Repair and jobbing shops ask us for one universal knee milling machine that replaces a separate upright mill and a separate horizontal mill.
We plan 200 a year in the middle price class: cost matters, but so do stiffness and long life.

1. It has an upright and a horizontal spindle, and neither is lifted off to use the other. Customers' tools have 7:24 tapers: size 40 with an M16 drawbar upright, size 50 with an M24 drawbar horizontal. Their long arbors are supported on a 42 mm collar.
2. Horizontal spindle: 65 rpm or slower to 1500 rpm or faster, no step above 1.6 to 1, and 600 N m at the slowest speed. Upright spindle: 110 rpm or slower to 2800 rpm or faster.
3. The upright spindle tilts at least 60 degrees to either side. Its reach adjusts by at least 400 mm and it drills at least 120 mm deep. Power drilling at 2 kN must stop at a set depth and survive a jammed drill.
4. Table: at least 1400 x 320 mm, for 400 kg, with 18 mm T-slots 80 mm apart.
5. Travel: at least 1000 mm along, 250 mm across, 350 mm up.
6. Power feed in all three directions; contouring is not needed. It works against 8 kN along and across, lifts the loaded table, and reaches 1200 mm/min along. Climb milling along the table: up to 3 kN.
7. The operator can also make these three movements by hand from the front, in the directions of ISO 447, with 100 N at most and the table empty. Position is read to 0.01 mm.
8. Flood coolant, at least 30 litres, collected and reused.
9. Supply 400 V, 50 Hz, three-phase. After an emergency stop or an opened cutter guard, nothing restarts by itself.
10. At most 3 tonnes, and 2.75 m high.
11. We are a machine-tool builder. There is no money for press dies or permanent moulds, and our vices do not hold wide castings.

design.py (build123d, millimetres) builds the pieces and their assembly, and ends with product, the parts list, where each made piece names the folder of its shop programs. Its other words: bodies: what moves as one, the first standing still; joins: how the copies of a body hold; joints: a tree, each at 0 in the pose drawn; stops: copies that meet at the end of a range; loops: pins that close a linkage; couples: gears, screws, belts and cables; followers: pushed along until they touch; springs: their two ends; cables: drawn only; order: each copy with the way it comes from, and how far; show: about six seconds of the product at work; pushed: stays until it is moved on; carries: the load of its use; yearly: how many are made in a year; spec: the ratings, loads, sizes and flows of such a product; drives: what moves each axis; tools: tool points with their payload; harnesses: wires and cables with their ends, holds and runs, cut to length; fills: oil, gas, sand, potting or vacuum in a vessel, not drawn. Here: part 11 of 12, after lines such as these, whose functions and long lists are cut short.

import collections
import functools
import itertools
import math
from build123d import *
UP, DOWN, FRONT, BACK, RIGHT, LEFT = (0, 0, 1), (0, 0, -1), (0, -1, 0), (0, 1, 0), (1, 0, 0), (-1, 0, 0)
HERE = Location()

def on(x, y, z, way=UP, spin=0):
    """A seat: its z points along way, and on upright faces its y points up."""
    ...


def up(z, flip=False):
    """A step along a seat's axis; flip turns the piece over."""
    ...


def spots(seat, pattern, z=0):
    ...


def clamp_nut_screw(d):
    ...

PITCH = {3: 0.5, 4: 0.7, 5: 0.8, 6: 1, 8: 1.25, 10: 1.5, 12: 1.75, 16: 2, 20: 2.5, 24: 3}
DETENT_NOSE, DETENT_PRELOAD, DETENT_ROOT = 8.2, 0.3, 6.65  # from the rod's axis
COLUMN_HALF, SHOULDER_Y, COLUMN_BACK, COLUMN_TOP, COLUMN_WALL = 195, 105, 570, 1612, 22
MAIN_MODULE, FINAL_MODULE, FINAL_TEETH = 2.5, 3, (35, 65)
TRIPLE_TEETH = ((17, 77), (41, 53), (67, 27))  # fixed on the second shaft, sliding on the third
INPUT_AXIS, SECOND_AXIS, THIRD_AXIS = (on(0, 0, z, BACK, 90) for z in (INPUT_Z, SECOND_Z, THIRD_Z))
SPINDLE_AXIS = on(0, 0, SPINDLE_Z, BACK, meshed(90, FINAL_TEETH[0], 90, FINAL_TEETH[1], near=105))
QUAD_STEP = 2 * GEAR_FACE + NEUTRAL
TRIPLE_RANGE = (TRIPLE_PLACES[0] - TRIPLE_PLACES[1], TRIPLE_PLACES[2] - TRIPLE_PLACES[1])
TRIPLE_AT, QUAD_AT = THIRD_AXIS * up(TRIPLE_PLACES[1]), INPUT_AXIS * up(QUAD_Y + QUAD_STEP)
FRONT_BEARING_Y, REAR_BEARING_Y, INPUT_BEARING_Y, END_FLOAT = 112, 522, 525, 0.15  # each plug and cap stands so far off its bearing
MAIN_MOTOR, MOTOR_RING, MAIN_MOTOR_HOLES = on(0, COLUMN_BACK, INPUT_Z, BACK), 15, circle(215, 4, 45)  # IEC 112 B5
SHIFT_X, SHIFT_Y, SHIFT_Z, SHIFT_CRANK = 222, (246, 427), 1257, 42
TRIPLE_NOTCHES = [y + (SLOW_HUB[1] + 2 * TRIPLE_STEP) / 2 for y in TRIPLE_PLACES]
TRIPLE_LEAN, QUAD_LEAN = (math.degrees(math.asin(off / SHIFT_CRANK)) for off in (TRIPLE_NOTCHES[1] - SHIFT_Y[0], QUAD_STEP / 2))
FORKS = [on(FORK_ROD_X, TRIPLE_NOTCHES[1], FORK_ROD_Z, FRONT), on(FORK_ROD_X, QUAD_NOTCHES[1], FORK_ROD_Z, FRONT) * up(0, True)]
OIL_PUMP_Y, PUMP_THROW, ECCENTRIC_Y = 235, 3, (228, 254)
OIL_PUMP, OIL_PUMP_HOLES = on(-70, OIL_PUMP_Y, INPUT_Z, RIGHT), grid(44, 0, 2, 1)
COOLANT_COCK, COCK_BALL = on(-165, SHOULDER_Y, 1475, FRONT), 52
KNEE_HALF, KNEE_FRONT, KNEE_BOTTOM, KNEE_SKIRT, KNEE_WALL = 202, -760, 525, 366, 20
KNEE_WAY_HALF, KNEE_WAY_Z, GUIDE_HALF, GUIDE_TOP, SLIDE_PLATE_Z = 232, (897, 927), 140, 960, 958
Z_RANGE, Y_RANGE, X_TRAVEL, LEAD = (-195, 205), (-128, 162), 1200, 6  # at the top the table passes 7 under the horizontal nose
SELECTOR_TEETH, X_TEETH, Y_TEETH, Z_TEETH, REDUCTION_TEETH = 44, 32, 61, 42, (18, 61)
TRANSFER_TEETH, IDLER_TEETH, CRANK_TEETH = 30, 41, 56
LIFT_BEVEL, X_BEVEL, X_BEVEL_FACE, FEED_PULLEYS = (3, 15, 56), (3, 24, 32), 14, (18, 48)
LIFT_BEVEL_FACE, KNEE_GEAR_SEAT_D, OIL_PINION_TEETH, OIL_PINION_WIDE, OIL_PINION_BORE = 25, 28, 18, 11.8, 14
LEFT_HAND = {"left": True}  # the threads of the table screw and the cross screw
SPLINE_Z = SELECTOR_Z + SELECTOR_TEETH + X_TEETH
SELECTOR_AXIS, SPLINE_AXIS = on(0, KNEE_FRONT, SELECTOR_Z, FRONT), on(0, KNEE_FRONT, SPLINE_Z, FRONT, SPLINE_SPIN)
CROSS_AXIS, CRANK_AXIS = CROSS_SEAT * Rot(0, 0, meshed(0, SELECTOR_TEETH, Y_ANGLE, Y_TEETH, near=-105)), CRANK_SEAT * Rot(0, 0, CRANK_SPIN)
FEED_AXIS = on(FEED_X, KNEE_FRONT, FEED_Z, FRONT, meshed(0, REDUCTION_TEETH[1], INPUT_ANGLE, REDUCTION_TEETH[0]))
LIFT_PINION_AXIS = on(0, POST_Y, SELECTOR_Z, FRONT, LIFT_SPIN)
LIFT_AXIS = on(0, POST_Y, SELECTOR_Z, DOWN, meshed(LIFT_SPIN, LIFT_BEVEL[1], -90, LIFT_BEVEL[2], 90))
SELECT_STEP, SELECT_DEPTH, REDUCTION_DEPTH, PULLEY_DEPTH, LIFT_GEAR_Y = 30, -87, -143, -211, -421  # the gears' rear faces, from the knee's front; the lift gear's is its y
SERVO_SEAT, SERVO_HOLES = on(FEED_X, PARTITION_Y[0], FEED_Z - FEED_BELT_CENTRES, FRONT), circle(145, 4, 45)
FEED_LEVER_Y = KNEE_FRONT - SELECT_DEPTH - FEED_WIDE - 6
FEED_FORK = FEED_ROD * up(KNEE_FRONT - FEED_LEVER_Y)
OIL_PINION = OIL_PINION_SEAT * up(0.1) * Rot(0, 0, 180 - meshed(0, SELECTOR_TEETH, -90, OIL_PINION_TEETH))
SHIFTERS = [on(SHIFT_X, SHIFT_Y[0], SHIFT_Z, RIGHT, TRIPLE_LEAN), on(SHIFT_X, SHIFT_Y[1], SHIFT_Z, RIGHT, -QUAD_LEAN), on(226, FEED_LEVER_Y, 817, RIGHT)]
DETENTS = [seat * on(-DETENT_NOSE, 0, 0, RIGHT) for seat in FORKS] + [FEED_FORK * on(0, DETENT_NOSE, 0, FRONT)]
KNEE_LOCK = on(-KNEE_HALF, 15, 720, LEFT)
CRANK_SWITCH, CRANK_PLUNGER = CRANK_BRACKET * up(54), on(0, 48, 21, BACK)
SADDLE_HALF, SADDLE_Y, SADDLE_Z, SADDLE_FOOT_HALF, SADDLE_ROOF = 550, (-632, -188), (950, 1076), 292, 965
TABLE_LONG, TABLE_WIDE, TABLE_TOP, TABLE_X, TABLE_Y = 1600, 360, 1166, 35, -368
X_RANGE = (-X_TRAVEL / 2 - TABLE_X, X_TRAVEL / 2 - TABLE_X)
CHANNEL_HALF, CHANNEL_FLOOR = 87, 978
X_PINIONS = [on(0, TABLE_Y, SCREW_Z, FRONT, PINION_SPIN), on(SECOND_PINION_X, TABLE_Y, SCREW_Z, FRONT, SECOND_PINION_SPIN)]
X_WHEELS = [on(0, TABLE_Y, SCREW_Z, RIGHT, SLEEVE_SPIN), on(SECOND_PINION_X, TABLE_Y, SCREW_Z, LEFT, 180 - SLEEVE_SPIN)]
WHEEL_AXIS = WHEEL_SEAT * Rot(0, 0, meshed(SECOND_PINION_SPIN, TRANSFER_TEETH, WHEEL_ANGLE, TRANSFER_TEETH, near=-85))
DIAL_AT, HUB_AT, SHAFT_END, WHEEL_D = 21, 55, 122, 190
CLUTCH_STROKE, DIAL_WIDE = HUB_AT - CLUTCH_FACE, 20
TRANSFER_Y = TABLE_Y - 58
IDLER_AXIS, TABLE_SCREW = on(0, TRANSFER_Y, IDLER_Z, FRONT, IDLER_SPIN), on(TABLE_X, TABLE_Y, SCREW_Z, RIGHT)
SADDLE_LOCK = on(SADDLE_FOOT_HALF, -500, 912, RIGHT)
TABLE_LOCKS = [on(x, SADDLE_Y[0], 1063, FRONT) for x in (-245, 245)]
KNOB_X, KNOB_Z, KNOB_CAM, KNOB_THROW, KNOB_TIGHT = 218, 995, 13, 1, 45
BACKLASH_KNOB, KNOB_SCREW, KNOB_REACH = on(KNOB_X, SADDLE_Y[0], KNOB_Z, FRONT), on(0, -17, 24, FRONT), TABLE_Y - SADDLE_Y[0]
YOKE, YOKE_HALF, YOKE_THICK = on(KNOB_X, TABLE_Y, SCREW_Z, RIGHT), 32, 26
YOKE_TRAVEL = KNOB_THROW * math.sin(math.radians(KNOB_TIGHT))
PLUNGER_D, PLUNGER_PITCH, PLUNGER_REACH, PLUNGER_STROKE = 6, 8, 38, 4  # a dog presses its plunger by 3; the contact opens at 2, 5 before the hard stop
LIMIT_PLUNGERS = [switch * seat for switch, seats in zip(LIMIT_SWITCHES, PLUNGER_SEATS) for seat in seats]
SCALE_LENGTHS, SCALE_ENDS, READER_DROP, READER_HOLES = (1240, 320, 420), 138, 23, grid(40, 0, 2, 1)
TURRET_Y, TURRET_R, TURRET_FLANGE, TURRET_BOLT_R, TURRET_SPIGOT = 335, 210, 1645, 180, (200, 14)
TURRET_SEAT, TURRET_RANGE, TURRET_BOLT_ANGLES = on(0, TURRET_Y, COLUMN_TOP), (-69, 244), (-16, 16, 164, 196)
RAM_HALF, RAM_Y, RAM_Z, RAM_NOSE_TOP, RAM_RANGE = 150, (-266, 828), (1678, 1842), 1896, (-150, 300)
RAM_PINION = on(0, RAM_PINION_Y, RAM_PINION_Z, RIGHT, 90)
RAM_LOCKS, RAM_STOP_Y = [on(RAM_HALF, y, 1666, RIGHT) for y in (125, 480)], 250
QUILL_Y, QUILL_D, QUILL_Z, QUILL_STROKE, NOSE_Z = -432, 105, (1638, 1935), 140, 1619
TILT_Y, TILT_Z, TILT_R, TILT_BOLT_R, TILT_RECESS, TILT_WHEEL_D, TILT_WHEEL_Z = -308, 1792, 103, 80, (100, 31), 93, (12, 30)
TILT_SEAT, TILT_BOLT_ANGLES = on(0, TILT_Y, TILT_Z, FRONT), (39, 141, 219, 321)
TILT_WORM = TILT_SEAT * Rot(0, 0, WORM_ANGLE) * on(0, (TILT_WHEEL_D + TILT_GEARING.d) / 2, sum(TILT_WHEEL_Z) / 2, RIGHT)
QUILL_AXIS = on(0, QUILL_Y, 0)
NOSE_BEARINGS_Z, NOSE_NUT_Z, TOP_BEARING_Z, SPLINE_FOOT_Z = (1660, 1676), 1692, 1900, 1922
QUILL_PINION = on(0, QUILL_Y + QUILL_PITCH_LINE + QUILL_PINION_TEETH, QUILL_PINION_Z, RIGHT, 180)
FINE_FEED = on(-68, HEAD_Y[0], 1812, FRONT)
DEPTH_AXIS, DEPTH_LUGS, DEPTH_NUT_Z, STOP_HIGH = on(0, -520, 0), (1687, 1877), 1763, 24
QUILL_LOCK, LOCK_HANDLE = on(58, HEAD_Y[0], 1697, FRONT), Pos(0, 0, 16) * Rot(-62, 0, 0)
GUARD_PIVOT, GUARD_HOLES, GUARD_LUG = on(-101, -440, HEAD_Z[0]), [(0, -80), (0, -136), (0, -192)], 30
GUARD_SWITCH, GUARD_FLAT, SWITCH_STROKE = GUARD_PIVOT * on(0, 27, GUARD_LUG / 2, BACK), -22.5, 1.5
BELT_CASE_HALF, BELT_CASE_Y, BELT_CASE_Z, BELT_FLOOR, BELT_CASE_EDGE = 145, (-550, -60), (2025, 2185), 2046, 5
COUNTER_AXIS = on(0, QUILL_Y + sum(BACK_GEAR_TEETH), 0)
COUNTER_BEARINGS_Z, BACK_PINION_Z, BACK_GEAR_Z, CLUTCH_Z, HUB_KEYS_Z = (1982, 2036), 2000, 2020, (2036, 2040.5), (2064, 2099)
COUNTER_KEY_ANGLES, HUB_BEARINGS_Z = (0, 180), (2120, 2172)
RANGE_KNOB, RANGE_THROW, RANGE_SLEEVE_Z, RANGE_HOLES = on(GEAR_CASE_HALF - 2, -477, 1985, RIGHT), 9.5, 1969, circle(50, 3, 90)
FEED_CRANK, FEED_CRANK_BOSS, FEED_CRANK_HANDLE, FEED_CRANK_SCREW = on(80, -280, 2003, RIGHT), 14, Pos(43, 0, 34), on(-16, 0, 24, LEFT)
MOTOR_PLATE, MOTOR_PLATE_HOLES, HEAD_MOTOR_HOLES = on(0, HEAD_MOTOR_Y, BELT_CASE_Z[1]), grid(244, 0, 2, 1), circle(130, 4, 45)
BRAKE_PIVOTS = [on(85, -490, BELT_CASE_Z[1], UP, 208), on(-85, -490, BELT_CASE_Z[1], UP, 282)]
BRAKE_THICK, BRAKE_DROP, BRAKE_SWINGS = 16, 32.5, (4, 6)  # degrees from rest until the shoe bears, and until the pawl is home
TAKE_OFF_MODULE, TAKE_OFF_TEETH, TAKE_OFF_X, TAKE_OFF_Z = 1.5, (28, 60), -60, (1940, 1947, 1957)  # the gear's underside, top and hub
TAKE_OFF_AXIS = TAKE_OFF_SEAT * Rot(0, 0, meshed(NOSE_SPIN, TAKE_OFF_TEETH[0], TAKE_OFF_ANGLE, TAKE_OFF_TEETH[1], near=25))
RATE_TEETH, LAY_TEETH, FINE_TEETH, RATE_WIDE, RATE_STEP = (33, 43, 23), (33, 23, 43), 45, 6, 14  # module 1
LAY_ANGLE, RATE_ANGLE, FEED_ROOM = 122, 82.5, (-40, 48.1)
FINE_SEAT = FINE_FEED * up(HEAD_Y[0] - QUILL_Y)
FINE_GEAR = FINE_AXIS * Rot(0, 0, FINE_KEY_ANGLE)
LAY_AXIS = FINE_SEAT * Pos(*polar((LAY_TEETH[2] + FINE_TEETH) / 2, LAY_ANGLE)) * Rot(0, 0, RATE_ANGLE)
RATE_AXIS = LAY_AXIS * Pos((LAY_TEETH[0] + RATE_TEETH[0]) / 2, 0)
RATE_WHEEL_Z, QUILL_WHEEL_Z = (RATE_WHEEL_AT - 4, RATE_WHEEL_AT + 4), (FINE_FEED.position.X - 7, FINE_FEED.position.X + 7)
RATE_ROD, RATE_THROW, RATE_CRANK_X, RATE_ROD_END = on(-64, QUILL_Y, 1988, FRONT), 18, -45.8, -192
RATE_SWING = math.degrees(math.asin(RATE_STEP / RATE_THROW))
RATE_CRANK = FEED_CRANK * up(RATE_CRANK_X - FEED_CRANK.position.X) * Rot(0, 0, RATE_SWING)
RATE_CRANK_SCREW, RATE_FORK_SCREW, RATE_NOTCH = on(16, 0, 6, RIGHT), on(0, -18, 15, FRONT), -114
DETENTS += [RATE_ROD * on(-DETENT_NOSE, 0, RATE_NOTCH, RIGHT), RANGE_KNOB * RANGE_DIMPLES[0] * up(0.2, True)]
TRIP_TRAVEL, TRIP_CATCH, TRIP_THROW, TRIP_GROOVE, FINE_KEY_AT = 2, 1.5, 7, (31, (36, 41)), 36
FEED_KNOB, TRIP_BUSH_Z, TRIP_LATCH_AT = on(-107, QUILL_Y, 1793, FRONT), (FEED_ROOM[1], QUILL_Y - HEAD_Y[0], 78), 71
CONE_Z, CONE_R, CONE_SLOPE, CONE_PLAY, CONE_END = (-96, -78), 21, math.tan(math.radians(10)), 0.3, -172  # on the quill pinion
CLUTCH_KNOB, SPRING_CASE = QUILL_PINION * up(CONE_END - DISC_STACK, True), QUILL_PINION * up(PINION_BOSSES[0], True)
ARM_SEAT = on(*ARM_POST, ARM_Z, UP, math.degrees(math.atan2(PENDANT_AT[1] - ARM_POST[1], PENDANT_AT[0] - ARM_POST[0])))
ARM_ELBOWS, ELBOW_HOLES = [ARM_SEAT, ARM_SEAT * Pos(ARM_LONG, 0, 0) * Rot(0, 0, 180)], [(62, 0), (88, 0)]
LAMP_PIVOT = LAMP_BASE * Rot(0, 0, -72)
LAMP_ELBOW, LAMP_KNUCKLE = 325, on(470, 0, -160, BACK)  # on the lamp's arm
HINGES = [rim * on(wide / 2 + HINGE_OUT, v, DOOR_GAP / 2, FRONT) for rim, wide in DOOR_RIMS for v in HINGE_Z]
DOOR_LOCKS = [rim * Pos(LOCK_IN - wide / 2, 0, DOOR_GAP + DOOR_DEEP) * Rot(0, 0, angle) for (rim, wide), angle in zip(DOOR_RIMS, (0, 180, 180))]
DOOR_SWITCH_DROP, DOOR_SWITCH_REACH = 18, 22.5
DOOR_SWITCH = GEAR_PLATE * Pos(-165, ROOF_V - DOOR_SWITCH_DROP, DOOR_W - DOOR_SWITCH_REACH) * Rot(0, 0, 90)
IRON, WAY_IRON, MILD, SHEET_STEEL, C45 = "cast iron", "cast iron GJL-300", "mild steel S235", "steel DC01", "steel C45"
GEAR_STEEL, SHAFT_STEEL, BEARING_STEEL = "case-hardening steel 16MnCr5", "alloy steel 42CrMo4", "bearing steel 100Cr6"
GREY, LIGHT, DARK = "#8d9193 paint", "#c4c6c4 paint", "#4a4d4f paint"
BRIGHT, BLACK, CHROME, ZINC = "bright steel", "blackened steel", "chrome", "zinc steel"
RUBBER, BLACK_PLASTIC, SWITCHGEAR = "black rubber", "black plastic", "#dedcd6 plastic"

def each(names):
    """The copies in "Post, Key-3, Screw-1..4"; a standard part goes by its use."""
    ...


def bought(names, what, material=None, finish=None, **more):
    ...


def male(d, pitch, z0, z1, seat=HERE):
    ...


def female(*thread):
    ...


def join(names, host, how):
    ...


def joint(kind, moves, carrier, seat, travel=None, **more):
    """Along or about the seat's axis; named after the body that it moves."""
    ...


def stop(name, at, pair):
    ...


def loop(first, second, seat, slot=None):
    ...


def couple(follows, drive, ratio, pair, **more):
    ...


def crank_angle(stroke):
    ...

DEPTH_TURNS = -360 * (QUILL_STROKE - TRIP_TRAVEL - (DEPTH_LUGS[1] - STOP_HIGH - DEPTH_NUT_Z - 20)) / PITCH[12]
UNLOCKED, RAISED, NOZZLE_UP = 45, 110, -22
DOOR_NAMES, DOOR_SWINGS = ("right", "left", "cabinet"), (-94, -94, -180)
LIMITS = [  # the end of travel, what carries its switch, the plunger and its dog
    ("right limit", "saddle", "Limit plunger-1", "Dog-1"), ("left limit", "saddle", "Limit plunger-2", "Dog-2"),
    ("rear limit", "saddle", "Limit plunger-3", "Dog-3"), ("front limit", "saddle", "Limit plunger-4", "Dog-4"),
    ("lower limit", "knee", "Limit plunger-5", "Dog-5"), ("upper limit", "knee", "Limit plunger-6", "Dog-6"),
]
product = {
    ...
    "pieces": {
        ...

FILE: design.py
        **bought("Knee scale", "linear glass scale, measures 420, 5 micron, 5 V", "aluminium", "aluminium", grams=450),
        **bought("Table scale", "linear glass scale, measures 1240, 5 micron, 5 V", "aluminium", "aluminium", grams=1100),
        **bought("Reading head", "reading head for linear glass scale, 5 micron, 5 V, with cable", "zinc", DARK, grams=80, threads=[female(4, 0.7, 4, 18, p) for p in spots(HERE, READER_HOLES)]),
        **bought("Head nut", "long hexagon nut DIN6334 M12x36", C45, BLACK, threads=[female(12, 1.75, 0, 36)]),
        **bought("Isolator", "main switch handle, lockable, for a 22 mm hole", "PA6", "#e6b422 plastic", grams=90, threads=[male(22, 1, 0, -45)]),
        **bought("Isolator block", "main switch, 3-pole, 400 V 32 A, for centre fixing", "PA6-GF30 V0", SWITCHGEAR, grams=150, threads=[female(22, 1, 0, 45)]),
        **bought("Oil manifold", "metering manifold, three ways, for 4 mm pipe", "brass", "brass", grams=160),
        **bought("Control breaker", "miniature circuit breaker, 2-pole, C2, 400 V", "PA6-GF30 V0", SWITCHGEAR, grams=220),
        **bought("Servo breaker", "miniature circuit breaker, 3-pole, C10, 400 V", "PA6-GF30 V0", SWITCHGEAR, grams=330),
        **bought("Motor breaker", "motor circuit breaker, 3-pole, 400 V, with auxiliary contact and plug-in trip block: 3 to 12 A, or 0.3 to 1.2 A for the pump", "PA6-GF30 V0", SWITCHGEAR, grams=260),
        **bought("Sight glass", "oil sight glass M20x1.5", "brass", "brass", grams=45, threads=[male(20, 1.5, 0, -9)]),
        **bought("Panel nut", "panel nut M22x1", "PA6", BLACK_PLASTIC, threads=[female(22, 1, 0, 4)]),
        **bought("Key 6x14", "parallel key DIN6885 A 6 x 6 x 14, steel C45", C45, BRIGHT),
        **bought("Key 6x20", "parallel key DIN6885 A 6 x 6 x 20, steel C45", C45, BRIGHT),
        **bought("Gear key", "parallel key DIN6885 A 8 x 7 x 20, steel C45", C45, BRIGHT),
        **bought("Bull gear key", "parallel key DIN6885 A 20 x 12 x 56, steel C45", C45, BRIGHT),
        **bought("Power lamp", "pilot lamp 22 mm, white LED, 24 V", "PA6", "white plastic", grams=45, threads=[male(22, 1, 0, -14)]),
        **bought("Relay", "plug-in relay on a rail socket, 2 changeover, 24 V DC, 5 A", "PA6-GF30 V0", "#6f7478 plastic", grams=90),
        **bought("Crank switch", "plunger limit switch, 1 NC, 24 V 3 A, with leads", "zinc", LIGHT, grams=220),
        **bought("Crank switch plunger", "plunger limit switch, 1 NC, 24 V 3 A, with leads", "hardened steel", BRIGHT),
        **bought("Guard switch", "plunger safety switch M12x1, 1 NO and 1 NC with positive opening, 24 V 3 A, with leads", "zinc", DARK, grams=50, threads=[male(12, 1, 0, -15)]),
        **bought("Guard switch plunger", "plunger safety switch M12x1, 1 NO and 1 NC with positive opening, 24 V 3 A, with leads", "hardened steel", BRIGHT),
        **bought("Feed potentiometer", "potentiometer 22 mm, 10 kOhm, with knob", "PA6", "#2f78c4 plastic", grams=45, threads=[male(22, 1, 0, -14)]),
        **bought("Start button", "push button 22 mm, 1 NO, 24 V 3 A", "PA6", "green plastic", grams=45, threads=[male(22, 1, 0, -14)]),
        **bought("Small grip", "revolving handle M6, 21 x 56", "PA6", BLACK_PLASTIC, grams=30, threads=[male(6, 1, 0, -10)]),
        **bought("Grip", "revolving handle M8, 21 x 75", MILD, CHROME, grams=150, threads=[male(8, 1.25, 0, -12)]),
        **bought("Main motor stud", "ROD M12x60", finish=BLACK),
        **bought("Depth rod", "ROD M12x235"),
        **bought("Levelling screw", "ROD M16x190", finish=BLACK),
        **bought("Selector switch", "selector switch 22 mm, three positions, 2 NO, 24 V 3 A", "PA6", BLACK_PLASTIC, grams=45, threads=[male(22, 1, 0, -14)]),
        **bought("Servo drive", "servo drive 400 V, 1.5 kW", "PC-ABS V0", "#26282a plastic", grams=2100),
        **bought("Lock nut M20", "slotted shaft lock nut M20x1, 32 x 6, self-locking", C45, BLACK, threads=[female(20, 1, 0, 6)]),
        **bought("Ball plunger", "ball plunger M8 x 16, slot, steel, 15 to 30 N", "mild steel", BLACK, grams=4.8, threads=[male(8, 1.25, -16, 0)]),
        **bought("Detent ball", "ball plunger M8 x 16, slot, steel, 15 to 30 N", "hardened steel", "hardened steel", grams=0.4),
        **bought("Front spindle seal", "rotary shaft seal 100 x 120 x 10, type A, nbr", "rubber", RUBBER),
        **bought("Rear seal", "rotary shaft seal 50 x 72 x 8, type A, nbr", "rubber", RUBBER),
        **bought("Knee seal", "rotary shaft seal 25 x 47 x 7, type A, nbr", "rubber", RUBBER),
        **bought("O-ring", "ORING 12x2.5"),
        **bought("Motor O-ring", "ORING 85x3"),
        **bought("Breather plug", "filler and breather plug M16x1.5 with filter", MILD, BLACK, threads=[male(16, 1.5, 0, -12)]),
        **bought("Oil pump", "cam-driven plunger oil pump, 10 x 6 stroke, spring return, with strainer", IRON, DARK, grams=260),
        **bought("Oil pump plunger", "cam-driven plunger oil pump, 10 x 6 stroke, spring return, with strainer", "hardened steel", BRIGHT),
        **bought("Pipe clamp", "one-ear pipe clip DIN1596 for 6 mm pipe", SHEET_STEEL, ZINC),
        **bought("Oil elbow", "compression elbow M8x1 for 4 mm tube", "brass", "brass", threads=[male(8, 1, 0, -10)]),
        **bought("Hose end", "swaged hose end G3/4 male, swivel, for 16 x 11 coolant hose", MILD, ZINC, threads=[male(26.44, 1.814, 0, -12)]),
        **bought("Lock nut M50", "shaft lock nut M50x1.5, 70 x 11, radially locked, with brass pad", C45, BLACK,
                 threads=[female(50, 1.5, 0, 11), female(6, 1, 0, -10, clamp_nut_screw(50))]),
        **bought("Main spindle nut", "shaft lock nut M60x2, 80 x 11, radially locked, with brass pad", C45, BLACK,
                 threads=[female(60, 2, 0, 11), female(6, 1, 0, -10, clamp_nut_screw(60))]),
        **bought("Link duct", "slotted wiring duct 25 x 45 with lid, 112 long", "PVC", "#8f8f92 plastic"),
        **bought("Short duct", "slotted wiring duct 25 x 45 with lid, 360 long", "PVC", "#8f8f92 plastic"),
        **bought("Long duct", "slotted wiring duct 25 x 45 with lid, 490 long", "PVC", "#8f8f92 plastic"),
        **bought("Bearing 7010 outer, Bearing 7010 inner", "spindle bearing 7010 C P4, 50 x 80 x 16", BEARING_STEEL, BRIGHT),
        **bought("Conduit gland", "straight conduit fitting M32x1.5", "PA6", BLACK_PLASTIC, threads=[male(32, 1.5, 0, -9)]),
        **bought("Small conduit elbow", "conduit elbow M20x1.5", "PA6", BLACK_PLASTIC, threads=[male(20, 1.5, 0, -10)]),
        **bought("Cable gland", "cable gland M20x1.5, cable 7 to 13", "PA6", BLACK_PLASTIC, threads=[male(20, 1.5, 0, -9)]),
        **bought("Gland nut M20", "gland lock nut M20x1.5", "PA6", BLACK_PLASTIC, threads=[female(20, 1.5, 0, 4)]),
        **bought("Entry bush", "slit cable entry grommet for a 40 hole, three ways", "rubber NBR", RUBBER),
        **bought("Post bush", "conduit end grommet for a 36 hole", "rubber NBR", RUBBER),
        **bought("Grommet", "sleeve grommet for a 10 hole", "rubber NBR", RUBBER),
        **bought("Cable clip", "cushioned cable clamp for 12 mm conduit, with one 5.5 hole", SHEET_STEEL, ZINC),
        **bought("Tie mount", "self-adhesive cable tie mount 19 x 19", "PA6", "white plastic"),
        **bought("Door seal", "self-adhesive EPDM foam edge seal, 2.6 m", "foam", RUBBER),
        **bought("Door lock", "quarter-turn swing-handle cabinet lock, 22 mm hole, square 8", "zinc", CHROME, grams=90, threads=[male(22, 1, 0, -16)]),
        **bought("Door handle", "quarter-turn swing-handle cabinet lock, 22 mm hole, square 8", "zinc", CHROME, grams=70, threads=[female(6, 1, -35.8, -24)]),
        **bought("Turret bolt", "T-slot bolt DIN787 M16 x 18 x 70, 8.8", C45, BLACK, threads=[male(16, 2, 11, 56)]),
        **bought("Head bolt", "T-slot bolt DIN787 M12 x 14 x 220, 10.9", SHAFT_STEEL, BLACK, threads=[male(12, 1.75, 89, 209)]),
        **bought("Rear spindle bearing outer, Rear spindle bearing inner", "tapered roller bearing 30212 P5, 60 x 110 x 23.75", BEARING_STEEL, BRIGHT),
        **bought("Front spindle bearing outer, Front spindle bearing inner", "tapered roller bearing 30216 P5, 80 x 140 x 28.25", BEARING_STEEL, BRIGHT),
        **bought("Terminal block", "terminal block 4 x 4 mm2 for DIN rail", "PA6-GF30 V0", "#5b6268 plastic", grams=40),
        **bought("Readout", "three-axis digital readout for panel mounting, 24 V 10 W", "ABS", "#26282a plastic", grams=900),
        **bought("Back gear belt", "high-torque timing belt HTD 512-8M, 30 wide", "rubber", RUBBER, grams=90, flexible=True),
        **bought("Feed belt", "timing belt HTD 608-8M, 20 wide", "rubber", RUBBER, grams=70, flexible=True),
        **bought("Limit switch", "two-plunger limit switch, 2 NC, 24 V 3 A, with leads", "aluminium", GREY, grams=320),
        **bought("Limit plunger", "two-plunger limit switch, 2 NC, 24 V 3 A, with leads", "hardened steel", BRIGHT),
        **bought("Knee limit switch", "two-plunger limit switch, 2 NC, 24 V 3 A, with leads", "aluminium", GREY, grams=330),
        **bought("V-belt", "cogged V-belt XPA 932", "rubber", RUBBER, grams=105, flexible=True),
        **bought("Hinge frame half, Hinge door half", "weld-on hinge 13 x 64, fixed pin", MILD, GREY),
    },
    "bodies": {
        "frame": each("Base, Column"),
        "main spindle": each("Bull gear, Main spindle, Front spindle bearing inner, Bull gear key, Main drive key-1..2, Main drive key screw-1..2, "
            "Rear spindle bearing inner, Main spindle nut, Lock nut screw-4"),
        "main drawbar": each("Main drawbar"),
        "second shaft": each("Second gear 63, Second gear 49, Second gear 57, Second gear 69, Second gear 67, Second gear 41, Second shaft, "
            "Gearbox bearing inner-1, Gearbox bearing inner-3"),
        "third shaft": each("Final pinion, Third shaft, Gearbox bearing inner-2, Gearbox bearing inner-4"),
        "triple cluster": each("Gear key-1, Gear key-11..13, Triple hub, Triple gear 53, Triple gear 77"),
        "quad cluster": each("Gear key-2..4, Quad hub, Quad gear 35, Quad gear 43, Quad gear 29"),
        "input shaft": each("Circlip-5, Input shaft, Input front bearing inner, Input rear bearing inner, Pump eccentric, Eccentric screw"),
        "oil pump": each("Oil pump plunger"),
        "main motor": each("Main motor shaft"),
        "triple lever": each("Shift shaft-1, Shift crank-1, Shift pin-1, Shift hub-1, Shift handle-1, Shift crank screw-1, Shift hub screw-1, O-ring-1"),
        "quad lever": each("Shift shaft-2, Shift crank-2, Shift pin-2, Shift hub-2, Shift handle-2, Shift crank screw-2, Shift hub screw-2, O-ring-2"),
        "triple fork": each("Speed fork-1, Ball plunger-1"),
        "triple detent": each("Detent ball-1"),
        "quad fork": each("Speed fork-2, Ball plunger-2"),
        "quad detent": each("Detent ball-2"),
        "knee": each("Sight glass-2, Drain plug-2, Knee seal-1..2, Cover gasket-1..2, Knee, Web bush-1..2, Lift bush, Lift thrust bearing outer, Feed rod pin, Feed rod, "
            "Feed bearing outer-1..6, Knee large plug, Knee small plug-1..2, Selector cap, Selector cap screw-1..3, Feed servo, Servo screw-1..4, "
            "Feed belt, Gear lid, Gear lid screw-1..4, Feed lever cover, Oil filler cover, Gear cover screw-1..8, Breather plug-1, Servo cover, Knee side cover, "
            "Knee cover screw-1..10, Handwheel thrust bearing outer-1..4, Shaft flange-1..2, Shaft flange screw-1..6, Crank switch bracket, Crank bracket screw-1..2, "
            "Crank switch, Crank switch screw-1..2, Knee keep plate-1..2, Keep plate screw-1..10, Knee gib, Gib screw-1, Lock pin-1, Cross stop, Cross stop screw-1..2, "
            "Cross stop pin, Dog-3..4, Dog screw-3..4, Knee limit switch, Limit switch screw-5..6, Oiler, Outer oil pipe-1..2, Middle oil pipe, Oil manifold, "
            "Oiler screw-1..2, Manifold screw-1..2, Dog shelf, Dog shelf screw-1..2, Junction box, Junction box lid, Junction box screw-1..4, Scale screw-3..4, Reader arm screw-5..6, "
            "Reader screw-3..4, Cross scale, Cross scale cover, Reading head-3, Reader arm-2, Feed circlip-1..2, Lift oil pipe, Oil way plug-4, Gib lock screw-1, Servo bar-1..2"),
        "lift pinion": each("Lift pinion, Lift pinion key, Transfer gear-1"),
        "lift screw": each("Gear key-5, Lift wheel, Lift screw, Lift thrust bearing inner, Lift wheel nut"),
        "selector shaft": each("Reduction gear, Selector shaft, Feed bearing inner-1..2"),
        "feed fork": each("Feed fork, Ball plunger-3, End washer-5, End screw-5"),
        "oil pinion": each("Oil pinion"),
        "feed detent": each("Detent ball-3"),
        "selector pinion": each("Selector pinion"),
        "crank shaft": each("Gear key-6..7, Crank gear, Knee feed gear, Crank shaft, Handwheel thrust bearing inner-1..2, "
            "Thrust bearing nut-1, Dial key-1, Dial hub-1, Dial-1, Dial nut-1"),
        "feed pinion": each("Feed pulley key, Feed bearing inner-3..4, Feed pinion, Slip hub, Slip hub nut, Feed pulley, End washer-4, End screw-4"),
        "saddle": each("Oil way plug-1..3, Oil way plug-5..7, Oil elbow, Drip pipe-1..3, Meter unit-1..3, "
            "Nut bracket, Cross nut, Cross nut screw-1..6, Idler pin, Handwheel thrust bearing outer-5..6, Shaft flange-3, "
            "Shaft flange screw-7..9, Keep plate screw-11..18, Gib screw-2..3, Gib lock screw-2..3, Lock pin-2, Saddle, Nut bracket screw-1..4, Nut bracket dowel-1..2, Saddle keep plate-1..2, Saddle gib, "
            "Way wiper-1..2, Wiper strip-1..2, Wiper screw-1..12, Nut sleeve bearing outer-1..2, Pinion bush-1..2, Saddle plug, Table stop pin-1..2, Saddle cover, "
            "Saddle cover screw-1..2, Knob sector, Sector screw-1..2, Table gib, Table lock pin-1..2, Limit switch-1..2, Limit switch screw-1..4, Switch hood, "
            "Switch hood screw-1..2, Switch plate, Switch plate screw-1..2, Reading head-1, Reader arm-1, Reader arm screw-1..4, Reader screw-1..2, "
            "Reading head-2, Reader hanger, Cross reader screw-1..2, Small conduit elbow-2, Cable gland-4, Pipe clamp-2..3, Clip screw-5..6"),
        "idler": each("Idler gear"),
        "sliding gear": each("Sliding gear, Sliding gear collar"),
        "cross screw": each("Gear key-8, Cross feed gear, Cross screw, Handwheel thrust bearing inner-3..4, End washer-1, End screw-1, "
            "Thrust bearing nut-2, Dial key-2, Dial hub-2, Dial-2, Dial nut-2, Clutch spring-1"),
        "cross handwheel": each("Handwheel-1, Grip-1"),
        "table shaft": each("Feed bearing inner-5..6, Table feed gear, Table shaft"),
        "servo": each("Feed servo shaft, Servo pulley"),
        "slide plate": each("Slide plate"),
        "feed lever": each("Shift shaft-3, Shift crank-3, Shift pin-3, Shift hub-3, Shift handle-3, Shift crank screw-3, Shift hub screw-3, O-ring-3"),
        "knee lock": each("Lock lever-1"),
        "knee crank": each("Grip-2, Knee crank"),
        "crank switch": each("Crank switch plunger"),
        "saddle lock": each("Lock lever-2"),
        "nut sleeve": each("Nut sleeve bearing inner-1..2, Table bevel wheel-1..2, Nut sleeve, Table nut, Bevel wheel set screw-1..2, Sleeve nut-1..2, Lock nut screw-1..2, "
            "Take up nut, Thrust collar, Collar dowel-1..3, Table nut dowel-1..2, Yoke bearing"),
        "handwheel shaft": each("Handwheel shaft, Handwheel gear key, Transfer gear-2, Handwheel thrust bearing inner-5..6, End washer-2, End screw-2, "
            "Thrust bearing nut-3, Dial key-3, Dial hub-3, Table dial, Dial nut-3, Clutch spring-2"),
        "table handwheel": each("Handwheel-2, Grip-3"),
        "power pinion": each("Table pinion key-1, Transfer gear-3, Table pinion-1"),
        "hand pinion": each("Table pinion key-2, Transfer gear-4, Table pinion-2"),
        "backlash knob": each("Backlash knob, Backlash shaft, Knob screw, O-ring-4"),
        "thrust yoke": each("Thrust yoke"),
        "table": each("Table screw, Table, Slot nut-1..2, Dog-1..2, Dog screw-1..2, Right trough, Left trough, Trough screw-1..6, Screw bracket-1..2, "
            "Screw bracket screw-1..4, Table screw nut-1..2, Drain elbow, Table scale, Table scale cover, Scale screw-1..2, O-ring-5..18"),
        "left table lock": each("Lock lever-3"),
        "right table lock": each("Lock lever-4"),
        "turret": each("Turret bolt-1..4, Turret, Turret washer-1..4, Turret nut-1..4, Ram gib, Ram stop screw, Oil nipple-5..6"),
        "ram pinion": each("Ram pinion key, Ram pinion, Ram pinion shaft"),
        "ram": each("Ram, Ram rack, Rack screw-1..3, Arbor support, Arbor bush, Oil nipple-4, Support bolt, Head adaptor, Adaptor screw-1..4, Tilt wheel, Tilt dowel-1..3, Cable clip-1, Clip screw-1"),
        "front ram lock": each("Ram lock lever-1"),
        "rear ram lock": each("Ram lock lever-2"),
        "head": each("Head bolt-1..4, Quill housing, Gear housing, Countershaft bearing outer-1..2, Hub bearing outer-3..4, Range flange, "
            "Range flange screw-1..3, Gear housing screw-1..4, Belt housing, Belt housing screw-1..4, Back gear belt, Top cap, Top cap screw-1..3, "
            "Motor plate, Head motor, Head motor screw-1..4, Motor handle, Motor plate bolt, Motor lock lever, V-belt, Louvre cover-1..2, "
            "Louvre cover screw-1..4, Trip bush, Trip spring, Depth lug screw, Return spring-3, Back gear cover, Back gear cover screw-1..4, Head dowel-1..6, "
            "Quill pinion bush, Pinion bush screw-1..3, Spring case, Spring case screw-1..2, Clock spring, Head nut-1..4, "
            "Worm bush-1..2, Quill lock sleeve, Indicator rod, Indicator screw, Take off bush-1..2, Lay pin, Drain plug-4, Feed case cover, Feed cover screw-1..5, "
            "Ball plunger-4..5, Guard switch, Chart plate, Chart screw-1..4, Bearing sleeve, Brake stop-1..2, Return spring-1..2, Oil nipple-1..3"),
        "countershaft": each("Countershaft, Countershaft bearing inner-1..2, Countershaft key-1..2, Countershaft pulley"),
        "range sleeve": each("Range sleeve, Hub bearing outer-1..2"),
        "drive hub": each("Hub bearing inner-1..2, Drive hub, Circlip-1"),
        "range knob": each("Range shaft, Range knob, Range knob screw"),
        "range detent": each("Detent ball-5"),
        "take off": each("Take off worm, Take off key, Take off gear"),
        "rate shaft": each("Rate shaft, Rate wheel, Rate wheel screw"),
        "rate cluster": each("Rate cluster"),
        "lay cluster": each("Lay cluster"),
        "quill worm wheel": each("Quill worm wheel"),
        "clutch cone": each("Clutch cone, Clutch discs"),
        "clutch knob": each("Star knob"),
        "feed crank": each("Feed crank, Feed crank handle, Feed crank screw, Feed crank shaft, Rate crank, Rate crank screw, Shift pin-4"),
        "rate fork": each("Rate rod, Rate fork, Rate fork screw"),
        "rate detent": each("Detent ball-4"),
        "brake lever": each("Brake shoe, Brake lever, Brake pin-1, Lever collar-1, Lever grip-1"),
        "spindle lock lever": each("Lock pawl, Spindle lock lever, Brake pin-2, Lever collar-2, Lever grip-2"),
        "spindle pulley": each("Gear key-9..10, Hub bearing inner-3..4, Hub pulley, Spindle pulley, Pulley hub, Circlip-2..3"),
        "head motor": each("Head motor shaft, Motor pulley"),
        "quill spindle": each("Quill spindle, Quill drive key-1..2, Quill drive key screw-1..2, Nose bearing inner-1..2, Nose bearing nut, "
            "Quill top bearing inner, Circlip-4, Lock nut screw-3"),
        "quill": each("Nose ring, Nose bearing outer-1..2, Quill, Quill top bearing outer, Quill stop, Quill stop screw"),
        "quill drawbar": each("Quill drawbar"),
        "depth rod": each("Depth rod, Trip arm, Trip arm screw-1..2, Trip rod"),
        "depth nut": each("Depth nut, Depth nut screw"),
        "feed knob": each("Feed knob, Trip fork, Trip fork screw"),
        "fine feed gear": each("Fine feed gear"),
        "quill pinion": each("Quill hub key, Cone key, End washer-3, End screw-3, Quill pinion, Quill hub, Quill lever"),
        "tilt worm": each("Tilt worm"),
        "fine feed wheel": each("Fine feed shaft, Fine feed dial, Fine feed wheel, Fine feed washer, Fine feed screw, Small grip, "
            "Fine gear key, Fine dial screw, Fine wheel screw"),
        "quill lock": each("Quill lock screw, Quill lock handle"),
        "guard switch": each("Guard switch plunger"),
        "guard": each("Guard post, Guard shield, Guard screw-1..3, Guard nut"),
        "lamp arm": each("Lamp arm"),
        "lamp head": each("Lamp head"),
        "pendant arm": each("Swivel screw-1..4, Swivel washer-1..4, Swivel lever-1..2, Arm tube, Arm elbow-1..2, Elbow screw-1..4"),
        "pendant": each("Pendant box, Pendant neck, Neck stop, Neck screw-1..4, Pendant handle, Handle screw-1..2, Readout, Pendant screw-1..12, Button plate, "
            "Power lamp-1, Start button-1, Selector switch-1..5, Feed potentiometer, Emergency stop, Panel nut-1..9, Pendant back, Tie mount-15"),
        "nozzle": each("Nozzle hose"),
        "right door": each("Panel nut-12, Column door-1, Door lock-1, Hinge door half-1..2"),
        "left door": each("Panel nut-13, Column door-2, Door lock-2, Hinge door half-3..4"),
        "cabinet door": each("Panel nut-14, Door lock-3, Hinge door half-5..6, Cabinet door, Plate boss-6, Earth washer-2, Earth screw-2, Door seal"),
        **{f"{door} latch": each(f"Door handle-{k}, Lock tongue-{k}, Tongue washer-{k}, Tongue screw-{k}") for k, door in enumerate(DOOR_NAMES, 1)},
        "door switch": each("Guard switch plunger-2"),
        **{name: each(plunger) for name, _, plunger, _ in LIMITS},
    },
    "joins": [
        *join("Strainer-1..2", "Base", "rests"),
        *join("Bull gear, Front spindle bearing inner, Rear spindle bearing inner", "Main spindle", "press"),
        *join("Front spindle bearing outer, Rear spindle bearing outer, Input front bearing outer, Input rear bearing outer, "
              "Gearbox bearing outer-1..4, Column front plug-1..3, Column dowel-1..2", "Column", "press"),
        *join("Front spindle seal", "Front cap", "press"),
        *join("Rear seal-1", "Rear cap", "press"),
        *join("Rear seal-2", "Motor ring", "press"),
        *join("Gearbox oil pipe", "Oil pump", "crimp"),
        *join("Gearbox oil pipe", "Column", "glue"),
        *join("Gearbox bearing inner-1, Gearbox bearing inner-3", "Second shaft", "press"),
        *join("Final pinion, Gearbox bearing inner-2, Gearbox bearing inner-4", "Third shaft", "press"),
        *join("Triple gear 53, Triple gear 77", "Triple hub", "press"),
        *join("Quad gear 35, Quad gear 43, Quad gear 29", "Quad hub", "press"),
        *join("Input front bearing inner, Input rear bearing inner", "Input shaft", "press"),
        *join("Shift crank-1, Shift hub-1", "Shift shaft-1", "press"),
        *join("Shift pin-1", "Shift crank-1", "press"),
        *join("Shift crank-2, Shift hub-2", "Shift shaft-2", "press"),
        *join("Shift pin-2", "Shift crank-2", "press"),
        *join("Fork rod", "Speed panel", "press"),
        *join("Web bush-1..2, Lift bush, Feed rod, Feed bearing outer-1..6, Knee large plug, Knee small plug-1..2, "
              "Cross stop pin, Knee seal-1..2", "Knee", "press"),
        *join("Transfer gear-1", "Lift pinion", "press"),
        *join("Lift thrust bearing inner", "Lift screw", "press"),
        *join("Reduction gear, Feed bearing inner-1..2", "Selector shaft", "press"),
        *join("Crank gear, Knee feed gear, Dial hub-1", "Crank shaft", "press"),
        *join("Feed bearing inner-3..4, Slip hub", "Feed pinion", "press"),
        *join("Feed circlip-1..2", "Knee", "snap"),
        *join("Lift oil pipe", "Knee", "glue"),
        *join("Idler pin", "Nut bracket", "press"),
        *join("Sliding gear collar", "Sliding gear", "press"),
        *join("Cross feed gear, Dial hub-2", "Cross screw", "press"),
        *join("Feed bearing inner-5..6, Table feed gear", "Table shaft", "press"),
        *join("Servo pulley", "Feed servo shaft", "press"),
        *join("Shift crank-3, Shift hub-3", "Shift shaft-3", "press"),
        *join("Shift pin-3", "Shift crank-3", "press"),
        *join("Nut sleeve bearing outer-1..2, Pinion bush-1..2, Saddle plug, Table stop pin-1..2", "Saddle", "press"),
        *join("Drip pipe-1..3", "Saddle", "glue"),
        *[[f"Meter unit-{k}", f"Drip pipe-{k}", "crimp"] for k in (1, 2, 3)],
        *join("Right tray side, Left tray side", "Tray front", "weld"),
        *join("Backlash knob", "Backlash shaft", "press"),
        *join("Nut sleeve bearing inner-1..2, Table bevel wheel-1..2", "Nut sleeve", "press"),
        *join("Transfer gear-2, Dial hub-3", "Handwheel shaft", "press"),
        *join("Transfer gear-3", "Table pinion-1", "press"),
        *join("Transfer gear-4", "Table pinion-2", "press"),
        *join("Outer oil pipe-1..2, Middle oil pipe", "Oiler", "crimp"),
        *join("Outer oil pipe-1..2, Middle oil pipe", "Oil manifold", "crimp"),
        *join("Ram pinion", "Ram pinion shaft", "press"),
        *join("Arbor support", "Ram", "clamp"),
        *join("Arbor bush", "Arbor support", "press"),
        *join("Tilt wheel, Tilt dowel-1..3", "Head adaptor", "press"),
        *join("Countershaft bearing outer-1", "Gear housing", "press"),
        *join("Countershaft bearing inner-1..2, Countershaft pulley", "Countershaft", "press"),
        *join("Hub bearing outer-1..2", "Range sleeve", "press"),
        *join("Hub bearing inner-1..2", "Drive hub", "press"),
        *join("Take off gear", "Take off worm", "press"),
        *join("Take off bush-2", "Gear housing", "press"),
        *join("Shift pin-4", "Rate crank", "press"),
        *join("Circlip-4", "Quill spindle", "snap"),
        *join("Circlip-5", "Input shaft", "snap"),
        *join("Circlip-1", "Drive hub", "snap"),
        *join("Circlip-2..3", "Pulley hub", "snap"),
        *join("Countershaft bearing outer-2", "Back gear cover", "press"),
        *join("Brake stop-1..2", "Belt housing", "press"),
        *join("Lever collar-1", "Brake lever", "weld"),
        *join("Lever collar-2", "Spindle lock lever", "weld"),
        *join("Brake pin-1", "Brake shoe", "press"),
        *join("Brake pin-2", "Lock pawl", "press"),
        *join("Hub bearing inner-3..4, Hub pulley, Spindle pulley", "Pulley hub", "press"),
        *join("Hub bearing outer-3..4", "Bearing sleeve", "press"),
        *join("Trip bush, Head dowel-1..2", "Quill housing", "press"),
        *join("Head dowel-3..6", "Gear housing", "press"),
        *join("Feed rod pin", "Feed rod", "press"),
        *join("Nut bracket dowel-1..2", "Saddle", "press"),
        *join("Collar dowel-1..3", "Thrust collar", "press"),
        *join("Table nut dowel-1..2", "Table bevel wheel-1", "press"),
        *join("Motor pulley", "Head motor shaft", "press"),
        *join("Nose bearing outer-1..2, Quill top bearing outer", "Quill", "press"),
        *join("Nose bearing inner-1..2, Quill top bearing inner", "Quill spindle", "press"),
        *join("Take off bush-1, Lay pin", "Quill housing", "press"),
        *join("Arm post", "Arm bracket", "press"),
        *join("Plate boss-1..5, Hinge frame half-5..6, Door angle-3..4", "Cabinet", "weld"),
        *join("Tie mount-1..14, Tie mount-17", "Cabinet", "glue"),
        *join("Door seal", "Cabinet door", "glue"),
        *join("Tie mount-15", "Readout", "glue"),
        *join("Tie mount-16", "Arm post", "glue"),
        *join("Entry bush", "Column", "press"),
        *join("Post bush", "Arm bracket", "press"),
        *join("Grommet-1..2", "Cabinet", "press"),
        *join("Rail end clamp-1..2", "Switchgear rail-1", "clamp"),
        *join("Rail end clamp-3..4", "Switchgear rail-2", "clamp"),
        *join("Rail end clamp-5..6", "Relay rail", "clamp"),
        *join("Rail end clamp-7..8", "Terminal rail", "clamp"),
        *[[duct.replace("duct", "duct lid"), duct, "snap"] for duct in each("Long duct-1..4, Short duct, Link duct")],
        *join("Cabinet fan, Cabinet vent", "Cabinet", "snap"),
        *join("Hinge frame half-1..2, Door angle-1", "Door frame-1", "weld"),
        *join("Hinge door half-1..2", "Column door-1", "weld"),
        *join("Hinge frame half-3..4, Door angle-2", "Door frame-2", "weld"),
        *join("Hinge door half-3..4", "Column door-2", "weld"),
        *join("Hinge door half-5..6, Plate boss-6", "Cabinet door", "weld"),
    ],
    "joints": [
        joint("slide", "knee", "frame", on(0, 0, 650), Z_RANGE, name="z axis", after={"knee lock": UNLOCKED, "nozzle": NOZZLE_UP}),
        joint("slide", "saddle", "knee", on(0, TABLE_Y, KNEE_WAY_Z[1], BACK), Y_RANGE, name="y axis", after={"saddle lock": UNLOCKED}),
        joint("slide", "table", "saddle", on(0, TABLE_Y, SADDLE_Z[1], RIGHT), X_RANGE, name="x axis", after={"left table lock": UNLOCKED, "right table lock": UNLOCKED}),
        joint("screw", "knee lock", "knee", KNEE_LOCK, (0, UNLOCKED), pitch=PITCH[10]),
        joint("screw", "saddle lock", "saddle", SADDLE_LOCK, (0, UNLOCKED), pitch=PITCH[10]),
        joint("screw", "left table lock", "saddle", TABLE_LOCKS[0], (0, UNLOCKED), pitch=PITCH[10]),
        joint("screw", "right table lock", "saddle", TABLE_LOCKS[1], (0, UNLOCKED), pitch=PITCH[10]),
        joint("slide", "slide plate", "knee", on(0, TABLE_Y, SLIDE_PLATE_Z, BACK), (0, Y_RANGE[1] - 22)),
        *[joint("slide", name, carrier, seat * up(-16), (-PLUNGER_STROKE, 0)) for (name, carrier, _, _), seat in zip(LIMITS, LIMIT_PLUNGERS)],

        # feed gearing
        joint("hinge", "servo", "knee", SERVO_SEAT),
        joint("hinge", "feed pinion", "knee", FEED_AXIS * up(REDUCTION_DEPTH - 20)),
        joint("hinge", "selector shaft", "knee", SELECTOR_AXIS),
        joint("hinge", "table shaft", "knee", SPLINE_AXIS),
        joint("slide", "sliding gear", "table shaft", on(0, TRANSFER_Y, SPLINE_Z, BACK), Y_RANGE),
        joint("hinge", "idler", "saddle", IDLER_AXIS),
        joint("hinge", "power pinion", "saddle", X_PINIONS[0] * up(CHANNEL_HALF)),
        joint("hinge", "nut sleeve", "saddle", X_WHEELS[0] * up(70)),
        joint("hinge", "hand pinion", "saddle", X_PINIONS[1] * up(CHANNEL_HALF)),
        joint("hinge", "handwheel shaft", "saddle", WHEEL_AXIS),
        joint("turn-slide", "table handwheel", "handwheel shaft", WHEEL_AXIS * up(SHAFT_END - 25), (-CLUTCH_STROKE, 0)),
        joint("hinge", "backlash knob", "saddle", BACKLASH_KNOB, (-180 - KNOB_TIGHT, KNOB_TIGHT), holds_by=each("O-ring-4, Saddle")),
        joint("slide", "thrust yoke", "saddle", YOKE, (-YOKE_TRAVEL, KNOB_THROW)),
        joint("hinge", "cross screw", "knee", CROSS_AXIS),
        joint("turn-slide", "cross handwheel", "cross screw", CROSS_AXIS * up(SHAFT_END - 25), (-CLUTCH_STROKE, 0)),
        joint("hinge", "lift screw", "knee", LIFT_AXIS * up(65)),
        joint("hinge", "lift pinion", "knee", LIFT_PINION_AXIS * up(105)),
        joint("hinge", "crank shaft", "knee", CRANK_AXIS),
        joint("slide", "knee crank", "crank shaft", CRANK_AXIS * up(HUB_AT), (0, 50), comes_out=True),
        joint("slide", "crank switch", "knee", CRANK_SWITCH * CRANK_PLUNGER * up(-12), (0, SWITCH_STROKE)),
        joint("hinge", "feed lever", "knee", SHIFTERS[2], (-crank_angle(SELECT_STEP), crank_angle(SELECT_STEP))),
        joint("slide", "feed fork", "knee", FEED_FORK, (-SELECT_STEP, SELECT_STEP), holds_by=each("Detent ball-3, Feed rod")),
        joint("hinge", "oil pinion", "feed fork", OIL_PINION * up(0, True)),
        joint("slide", "selector pinion", "selector shaft", SELECTOR_AXIS * up(SELECT_DEPTH), (-SELECT_STEP, SELECT_STEP)),
        # horizontal spindle
        joint("hinge", "main spindle", "frame", SPINDLE_AXIS),
        joint("slide", "main drawbar", "main spindle", SPINDLE_AXIS * up(COLUMN_BACK), (0, 530), comes_out=True),
        joint("hinge", "third shaft", "frame", THIRD_AXIS * up(FRONT_BEARING_Y)),
        joint("hinge", "second shaft", "frame", SECOND_AXIS * up(FRONT_BEARING_Y)),
        joint("hinge", "input shaft", "frame", INPUT_AXIS * up(FRONT_BEARING_Y)),
        joint("hinge", "main motor", "frame", MAIN_MOTOR * up(MOTOR_RING)),
        joint("hinge", "triple lever", "frame", SHIFTERS[0], [crank_angle(y - SHIFT_Y[0]) - TRIPLE_LEAN for y in TRIPLE_NOTCHES[::2]]),
        joint("slide", "triple fork", "frame", FORKS[0] * up(0, True), TRIPLE_RANGE, holds_by=each("Detent ball-1, Fork rod")),
        joint("slide", "triple cluster", "third shaft", TRIPLE_AT, TRIPLE_RANGE),
        joint("hinge", "quad lever", "frame", SHIFTERS[1], (QUAD_LEAN - crank_angle(1.5 * QUAD_STEP), QUAD_LEAN + crank_angle(1.5 * QUAD_STEP))),
        joint("slide", "quad fork", "frame", FORKS[1], (-QUAD_STEP, 2 * QUAD_STEP), holds_by=each("Detent ball-2, Fork rod")),
        joint("slide", "quad cluster", "input shaft", QUAD_AT, (-QUAD_STEP, 2 * QUAD_STEP)),
        *[joint("slide", f"{name} detent", f"{name} fork", seat, (DETENT_PRELOAD - 1.5, DETENT_PRELOAD)) for name, seat in zip(("triple", "quad", "feed"), DETENTS)],
        joint("slide", "oil pump", "frame", OIL_PUMP * up(26), (-PUMP_THROW, PUMP_THROW)),
        # turret, ram and head
        joint("hinge", "turret", "frame", TURRET_SEAT, TURRET_RANGE, holds_by=each("Turret, Column"),
              after={"z axis": Z_RANGE[0], "nozzle": 42, "lamp arm": -120, "pendant arm": -100, "front ram lock": RAISED, "rear ram lock": RAISED}),
        joint("slide", "ram", "turret", on(0, TURRET_Y, RAM_Z[0], BACK), RAM_RANGE, after={"front ram lock": UNLOCKED, "rear ram lock": UNLOCKED}, holds_by=each("Ram gib, Ram")),
        joint("hinge", "ram pinion", "turret", RAM_PINION),
        joint("screw", "front ram lock", "turret", RAM_LOCKS[0], (0, RAISED), pitch=PITCH[10]),
        joint("screw", "rear ram lock", "turret", RAM_LOCKS[1], (0, RAISED), pitch=PITCH[10]),
        joint("hinge", "head", "ram", TILT_SEAT, (-90, 90), name="tilt", after={"pendant arm": -45, "lamp arm": -45}, holds_by=each("Quill housing, Head adaptor")),
        joint("hinge", "tilt worm", "head", TILT_WORM),
        joint("slide", "quill", "head", QUILL_AXIS * up(TILT_Z), (-QUILL_STROKE, 0), after={"quill lock": UNLOCKED, "depth nut": DEPTH_TURNS, "depth rod": -TRIP_TRAVEL}, holds_by=each("Quill lock sleeve, Quill")),
        joint("hinge", "quill pinion", "head", QUILL_PINION),
        joint("screw", "quill lock", "head", QUILL_LOCK, (0, UNLOCKED), pitch=PITCH[8]),
        joint("slide", "depth rod", "head", DEPTH_AXIS * up(DEPTH_NUT_Z), (-TRIP_TRAVEL, 0)),
        joint("screw", "depth nut", "depth rod", DEPTH_AXIS * up(DEPTH_NUT_Z), (DEPTH_TURNS, 0), pitch=PITCH[12]),
        joint("slide", "feed knob", "head", FEED_KNOB * up(TRIP_BUSH_Z[1]), (-TRIP_THROW, 0), after={"depth rod": -TRIP_TRAVEL}, holds_by=each("Trip rod, Feed knob")),
        joint("slide", "fine feed gear", "fine feed wheel", FINE_GEAR * up(FINE_KEY_AT), (-TRIP_THROW, 0)),
        joint("hinge", "take off", "head", TAKE_OFF_AXIS * up(TAKE_OFF_Z[0])),
        joint("hinge", "rate shaft", "head", RATE_AXIS * up(FEED_ROOM[0])),
        joint("slide", "rate cluster", "rate shaft", RATE_AXIS, (0, 2 * RATE_STEP)),
        joint("hinge", "lay cluster", "head", LAY_AXIS),
        joint("hinge", "fine feed wheel", "head", FINE_FEED),
        joint("hinge", "quill worm wheel", "head", QUILL_PINION * up(QUILL_WHEEL_Z[1])),
        joint("slide", "clutch cone", "quill pinion", QUILL_PINION * up(CONE_Z[0]), (0, CONE_PLAY)),
        joint("screw", "clutch knob", "quill pinion", CLUTCH_KNOB, (-360 * CONE_PLAY / PITCH[12], 0), pitch=PITCH[12]),
        joint("hinge", "feed crank", "head", FEED_CRANK, (-2 * RATE_SWING, 0)),
        joint("slide", "rate fork", "head", RATE_ROD * up(RATE_NOTCH / 2), (0, 2 * RATE_STEP), holds_by=each("Detent ball-4, Rate rod")),
        *[joint("slide", f"{name} detent", "head", seat, (DETENT_PRELOAD - 1.5, DETENT_PRELOAD)) for name, seat in zip(("rate", "range"), DETENTS[3:])],
        joint("hinge", "quill spindle", "quill", QUILL_AXIS * up(NOSE_BEARINGS_Z[1])),
        joint("slide", "quill drawbar", "quill spindle", QUILL_AXIS * up(BELT_CASE_Z[1]), (0, 500), comes_out=True),
        joint("hinge", "range knob", "head", RANGE_KNOB, (0, 180), holds_by=each("Detent ball-5, Range shaft")),
        joint("slide", "range sleeve", "head", QUILL_AXIS * up(RANGE_SLEEVE_Z), (-2 * RANGE_THROW, 0)),
        joint("hinge", "drive hub", "range sleeve", QUILL_AXIS * up(RANGE_SLEEVE_Z)),
        joint("hinge", "spindle pulley", "head", QUILL_AXIS * up(HUB_BEARINGS_Z[1])),
        joint("hinge", "countershaft", "head", COUNTER_AXIS * up(BACK_PINION_Z)),
        joint("hinge", "head motor", "head", MOTOR_PLATE),
        joint("hinge", "brake lever", "head", BRAKE_PIVOTS[0], (0, BRAKE_SWINGS[0])),
        joint("hinge", "spindle lock lever", "head", BRAKE_PIVOTS[1], (-BRAKE_SWINGS[1], 0)),
        joint("hinge", "guard", "head", GUARD_PIVOT, holds_by=each("Guard nut, Quill housing")),
        joint("slide", "guard switch", "head", GUARD_SWITCH * up(-10), (0, SWITCH_STROKE)),
        # pendant, lamp and doors
        joint("hinge", "pendant arm", "frame", ARM_SEAT * up(-40), (-228, 15), holds_by=each("Swivel lever-1, Arm post")),
        joint("hinge", "pendant", "pendant arm", ARM_ELBOWS[1] * up(-40), (-168, 168), holds_by=each("Swivel lever-2, Pendant neck")),
        joint("hinge", "lamp arm", "frame", LAMP_PIVOT, (-148, 21), lifts_off=True),
        joint("hinge", "lamp head", "lamp arm", LAMP_PIVOT * LAMP_KNUCKLE, (-90, 90), holds_by=each("Lamp arm, Lamp head")),
        joint("hinge", "nozzle", "frame", COOLANT_COCK * on(0, 0, COCK_BALL, RIGHT), (-60, 42), after={"z axis": Z_RANGE[0]}, holds_by=each("Coolant cock, Nozzle hose")),
        *[joint("hinge", f"{door} door", "frame", seat, (swing, 0), after={f"{door} latch": 90}) for door, seat, swing in zip(DOOR_NAMES, HINGES[::2], DOOR_SWINGS)],
        *[joint("hinge", f"{door} latch", f"{door} door", DOOR_LOCKS[k - 1], (0, 90), holds_by=each(f"Door lock-{k}, Door handle-{k}")) for k, door in enumerate(DOOR_NAMES, 1)],
        joint("slide", "door switch", "frame", DOOR_SWITCH * up(10), (0, -GUARD_FLAT - DOOR_SWITCH_REACH)),
    ],
    "stops": [
        stop("z axis", Z_RANGE[0], "Lift screw, Lift nut"), stop("z axis", Z_RANGE[1], "Knee, Knee stop screw"),
        stop("y axis", Y_RANGE[0], "Saddle keep plate-2, Cross stop"), stop("y axis", Y_RANGE[1], "Saddle keep plate-2, Cross stop pin"),
        stop("x axis", X_RANGE[0], "Screw bracket-1, Table stop pin-1"), stop("x axis", X_RANGE[1], "Screw bracket-2, Table stop pin-2"),
        stop("ram", RAM_RANGE[0], "Ram, Ram stop screw"), stop("ram", RAM_RANGE[1], "Ram, Ram stop screw"),
        stop("backlash knob", KNOB_TIGHT, "Thrust yoke, Yoke bearing"),
        stop("brake lever", 0, "Brake shoe, Brake stop-1"), stop("brake lever", BRAKE_SWINGS[0], "Brake shoe, Spindle pulley"),
        stop("spindle lock lever", 0, "Lock pawl, Brake stop-2"),
        stop("quill", -QUILL_STROKE, "Quill stop, Depth nut"), stop("quill", 0, "Quill stop, Quill housing"),
        stop("depth rod", -TRIP_TRAVEL, "Trip arm, Quill housing"), stop("depth rod", 0, "Depth rod, Quill housing"), stop("feed knob", -TRIP_THROW, "Feed knob, Trip bush"),
    ],
    "loops": [
        loop("triple fork", "triple lever", SHIFTERS[0] * Pos(0, -SHIFT_CRANK, -72), UP),
        loop("triple fork", "triple cluster", THIRD_AXIS * up(TRIPLE_NOTCHES[1]), RIGHT),
        loop("quad fork", "quad lever", SHIFTERS[1] * Pos(0, -SHIFT_CRANK, -72), UP),
        loop("quad fork", "quad cluster", INPUT_AXIS * up(SHIFT_Y[1] - QUAD_STEP / 2), RIGHT),
        loop("feed fork", "feed lever", SHIFTERS[2] * Pos(0, -SHIFT_CRANK, -72), UP),
        loop("feed fork", "selector pinion", SELECTOR_AXIS * up(KNEE_FRONT - FEED_LEVER_Y), RIGHT),
        loop("feed knob", "fine feed gear", FINE_SEAT * up(sum(TRIP_GROOVE[1]) / 2), RIGHT),
        loop("saddle", "sliding gear", SPLINE_AXIS * up(KNEE_FRONT - TRANSFER_Y - 35)),
        loop("thrust yoke", "backlash knob", BACKLASH_KNOB * Pos(0, KNOB_THROW, -KNOB_REACH), UP),
        loop("range sleeve", "range knob", RANGE_KNOB * Pos(0, RANGE_THROW, -77), BACK),
        loop("rate fork", "feed crank", RATE_CRANK * Pos(0, -RATE_THROW, -12), UP),
    ],
    "couples": [
        couple("nut sleeve", "x axis", 360 / LEAD, "Table nut, Table screw", **LEFT_HAND),
        couple("nut sleeve", "x axis", 360 / LEAD, "Take up nut, Table screw", **LEFT_HAND),
        couple("hand pinion", "nut sleeve", X_BEVEL[2] / X_BEVEL[1], "Table pinion-2, Table bevel wheel-2"),
        couple("handwheel shaft", "hand pinion", -1, "Transfer gear-2, Transfer gear-4"),
        couple("power pinion", "nut sleeve", -X_BEVEL[2] / X_BEVEL[1], "Table pinion-1, Table bevel wheel-1"),
        couple("idler", "power pinion", -TRANSFER_TEETH / IDLER_TEETH, "Idler gear, Transfer gear-3"),
        couple("table shaft", "idler", -IDLER_TEETH / TRANSFER_TEETH, "Sliding gear, Idler gear"),
        couple("selector shaft", "table shaft", -X_TEETH / SELECTOR_TEETH, "Selector pinion, Table feed gear"),
        couple("oil pinion", "selector shaft", -SELECTOR_TEETH / OIL_PINION_TEETH, "Oil pinion, Selector pinion"),
        couple("feed pinion", "selector shaft", -REDUCTION_TEETH[1] / REDUCTION_TEETH[0], "Feed pinion, Reduction gear"),
        couple("servo", "feed pinion", FEED_PULLEYS[1] / FEED_PULLEYS[0], "Servo pulley, Feed pulley", belt="Feed belt-1"),
        couple("cross screw", "y axis", -360 / LEAD, "Cross screw, Cross nut", **LEFT_HAND),
        couple("lift screw", "z axis", -360 / LEAD, "Lift screw, Lift nut"),
        couple("lift pinion", "lift screw", -LIFT_BEVEL[2] / LIFT_BEVEL[1], "Lift pinion, Lift wheel"),
        couple("crank shaft", "lift pinion", -TRANSFER_TEETH / CRANK_TEETH, "Crank gear, Transfer gear-1"),
        couple("third shaft", "main spindle", -FINAL_TEETH[1] / FINAL_TEETH[0], "Final pinion, Bull gear"),
        couple("second shaft", "third shaft", -TRIPLE_TEETH[1][1] / TRIPLE_TEETH[1][0], "Second gear 41, Triple gear 53"),
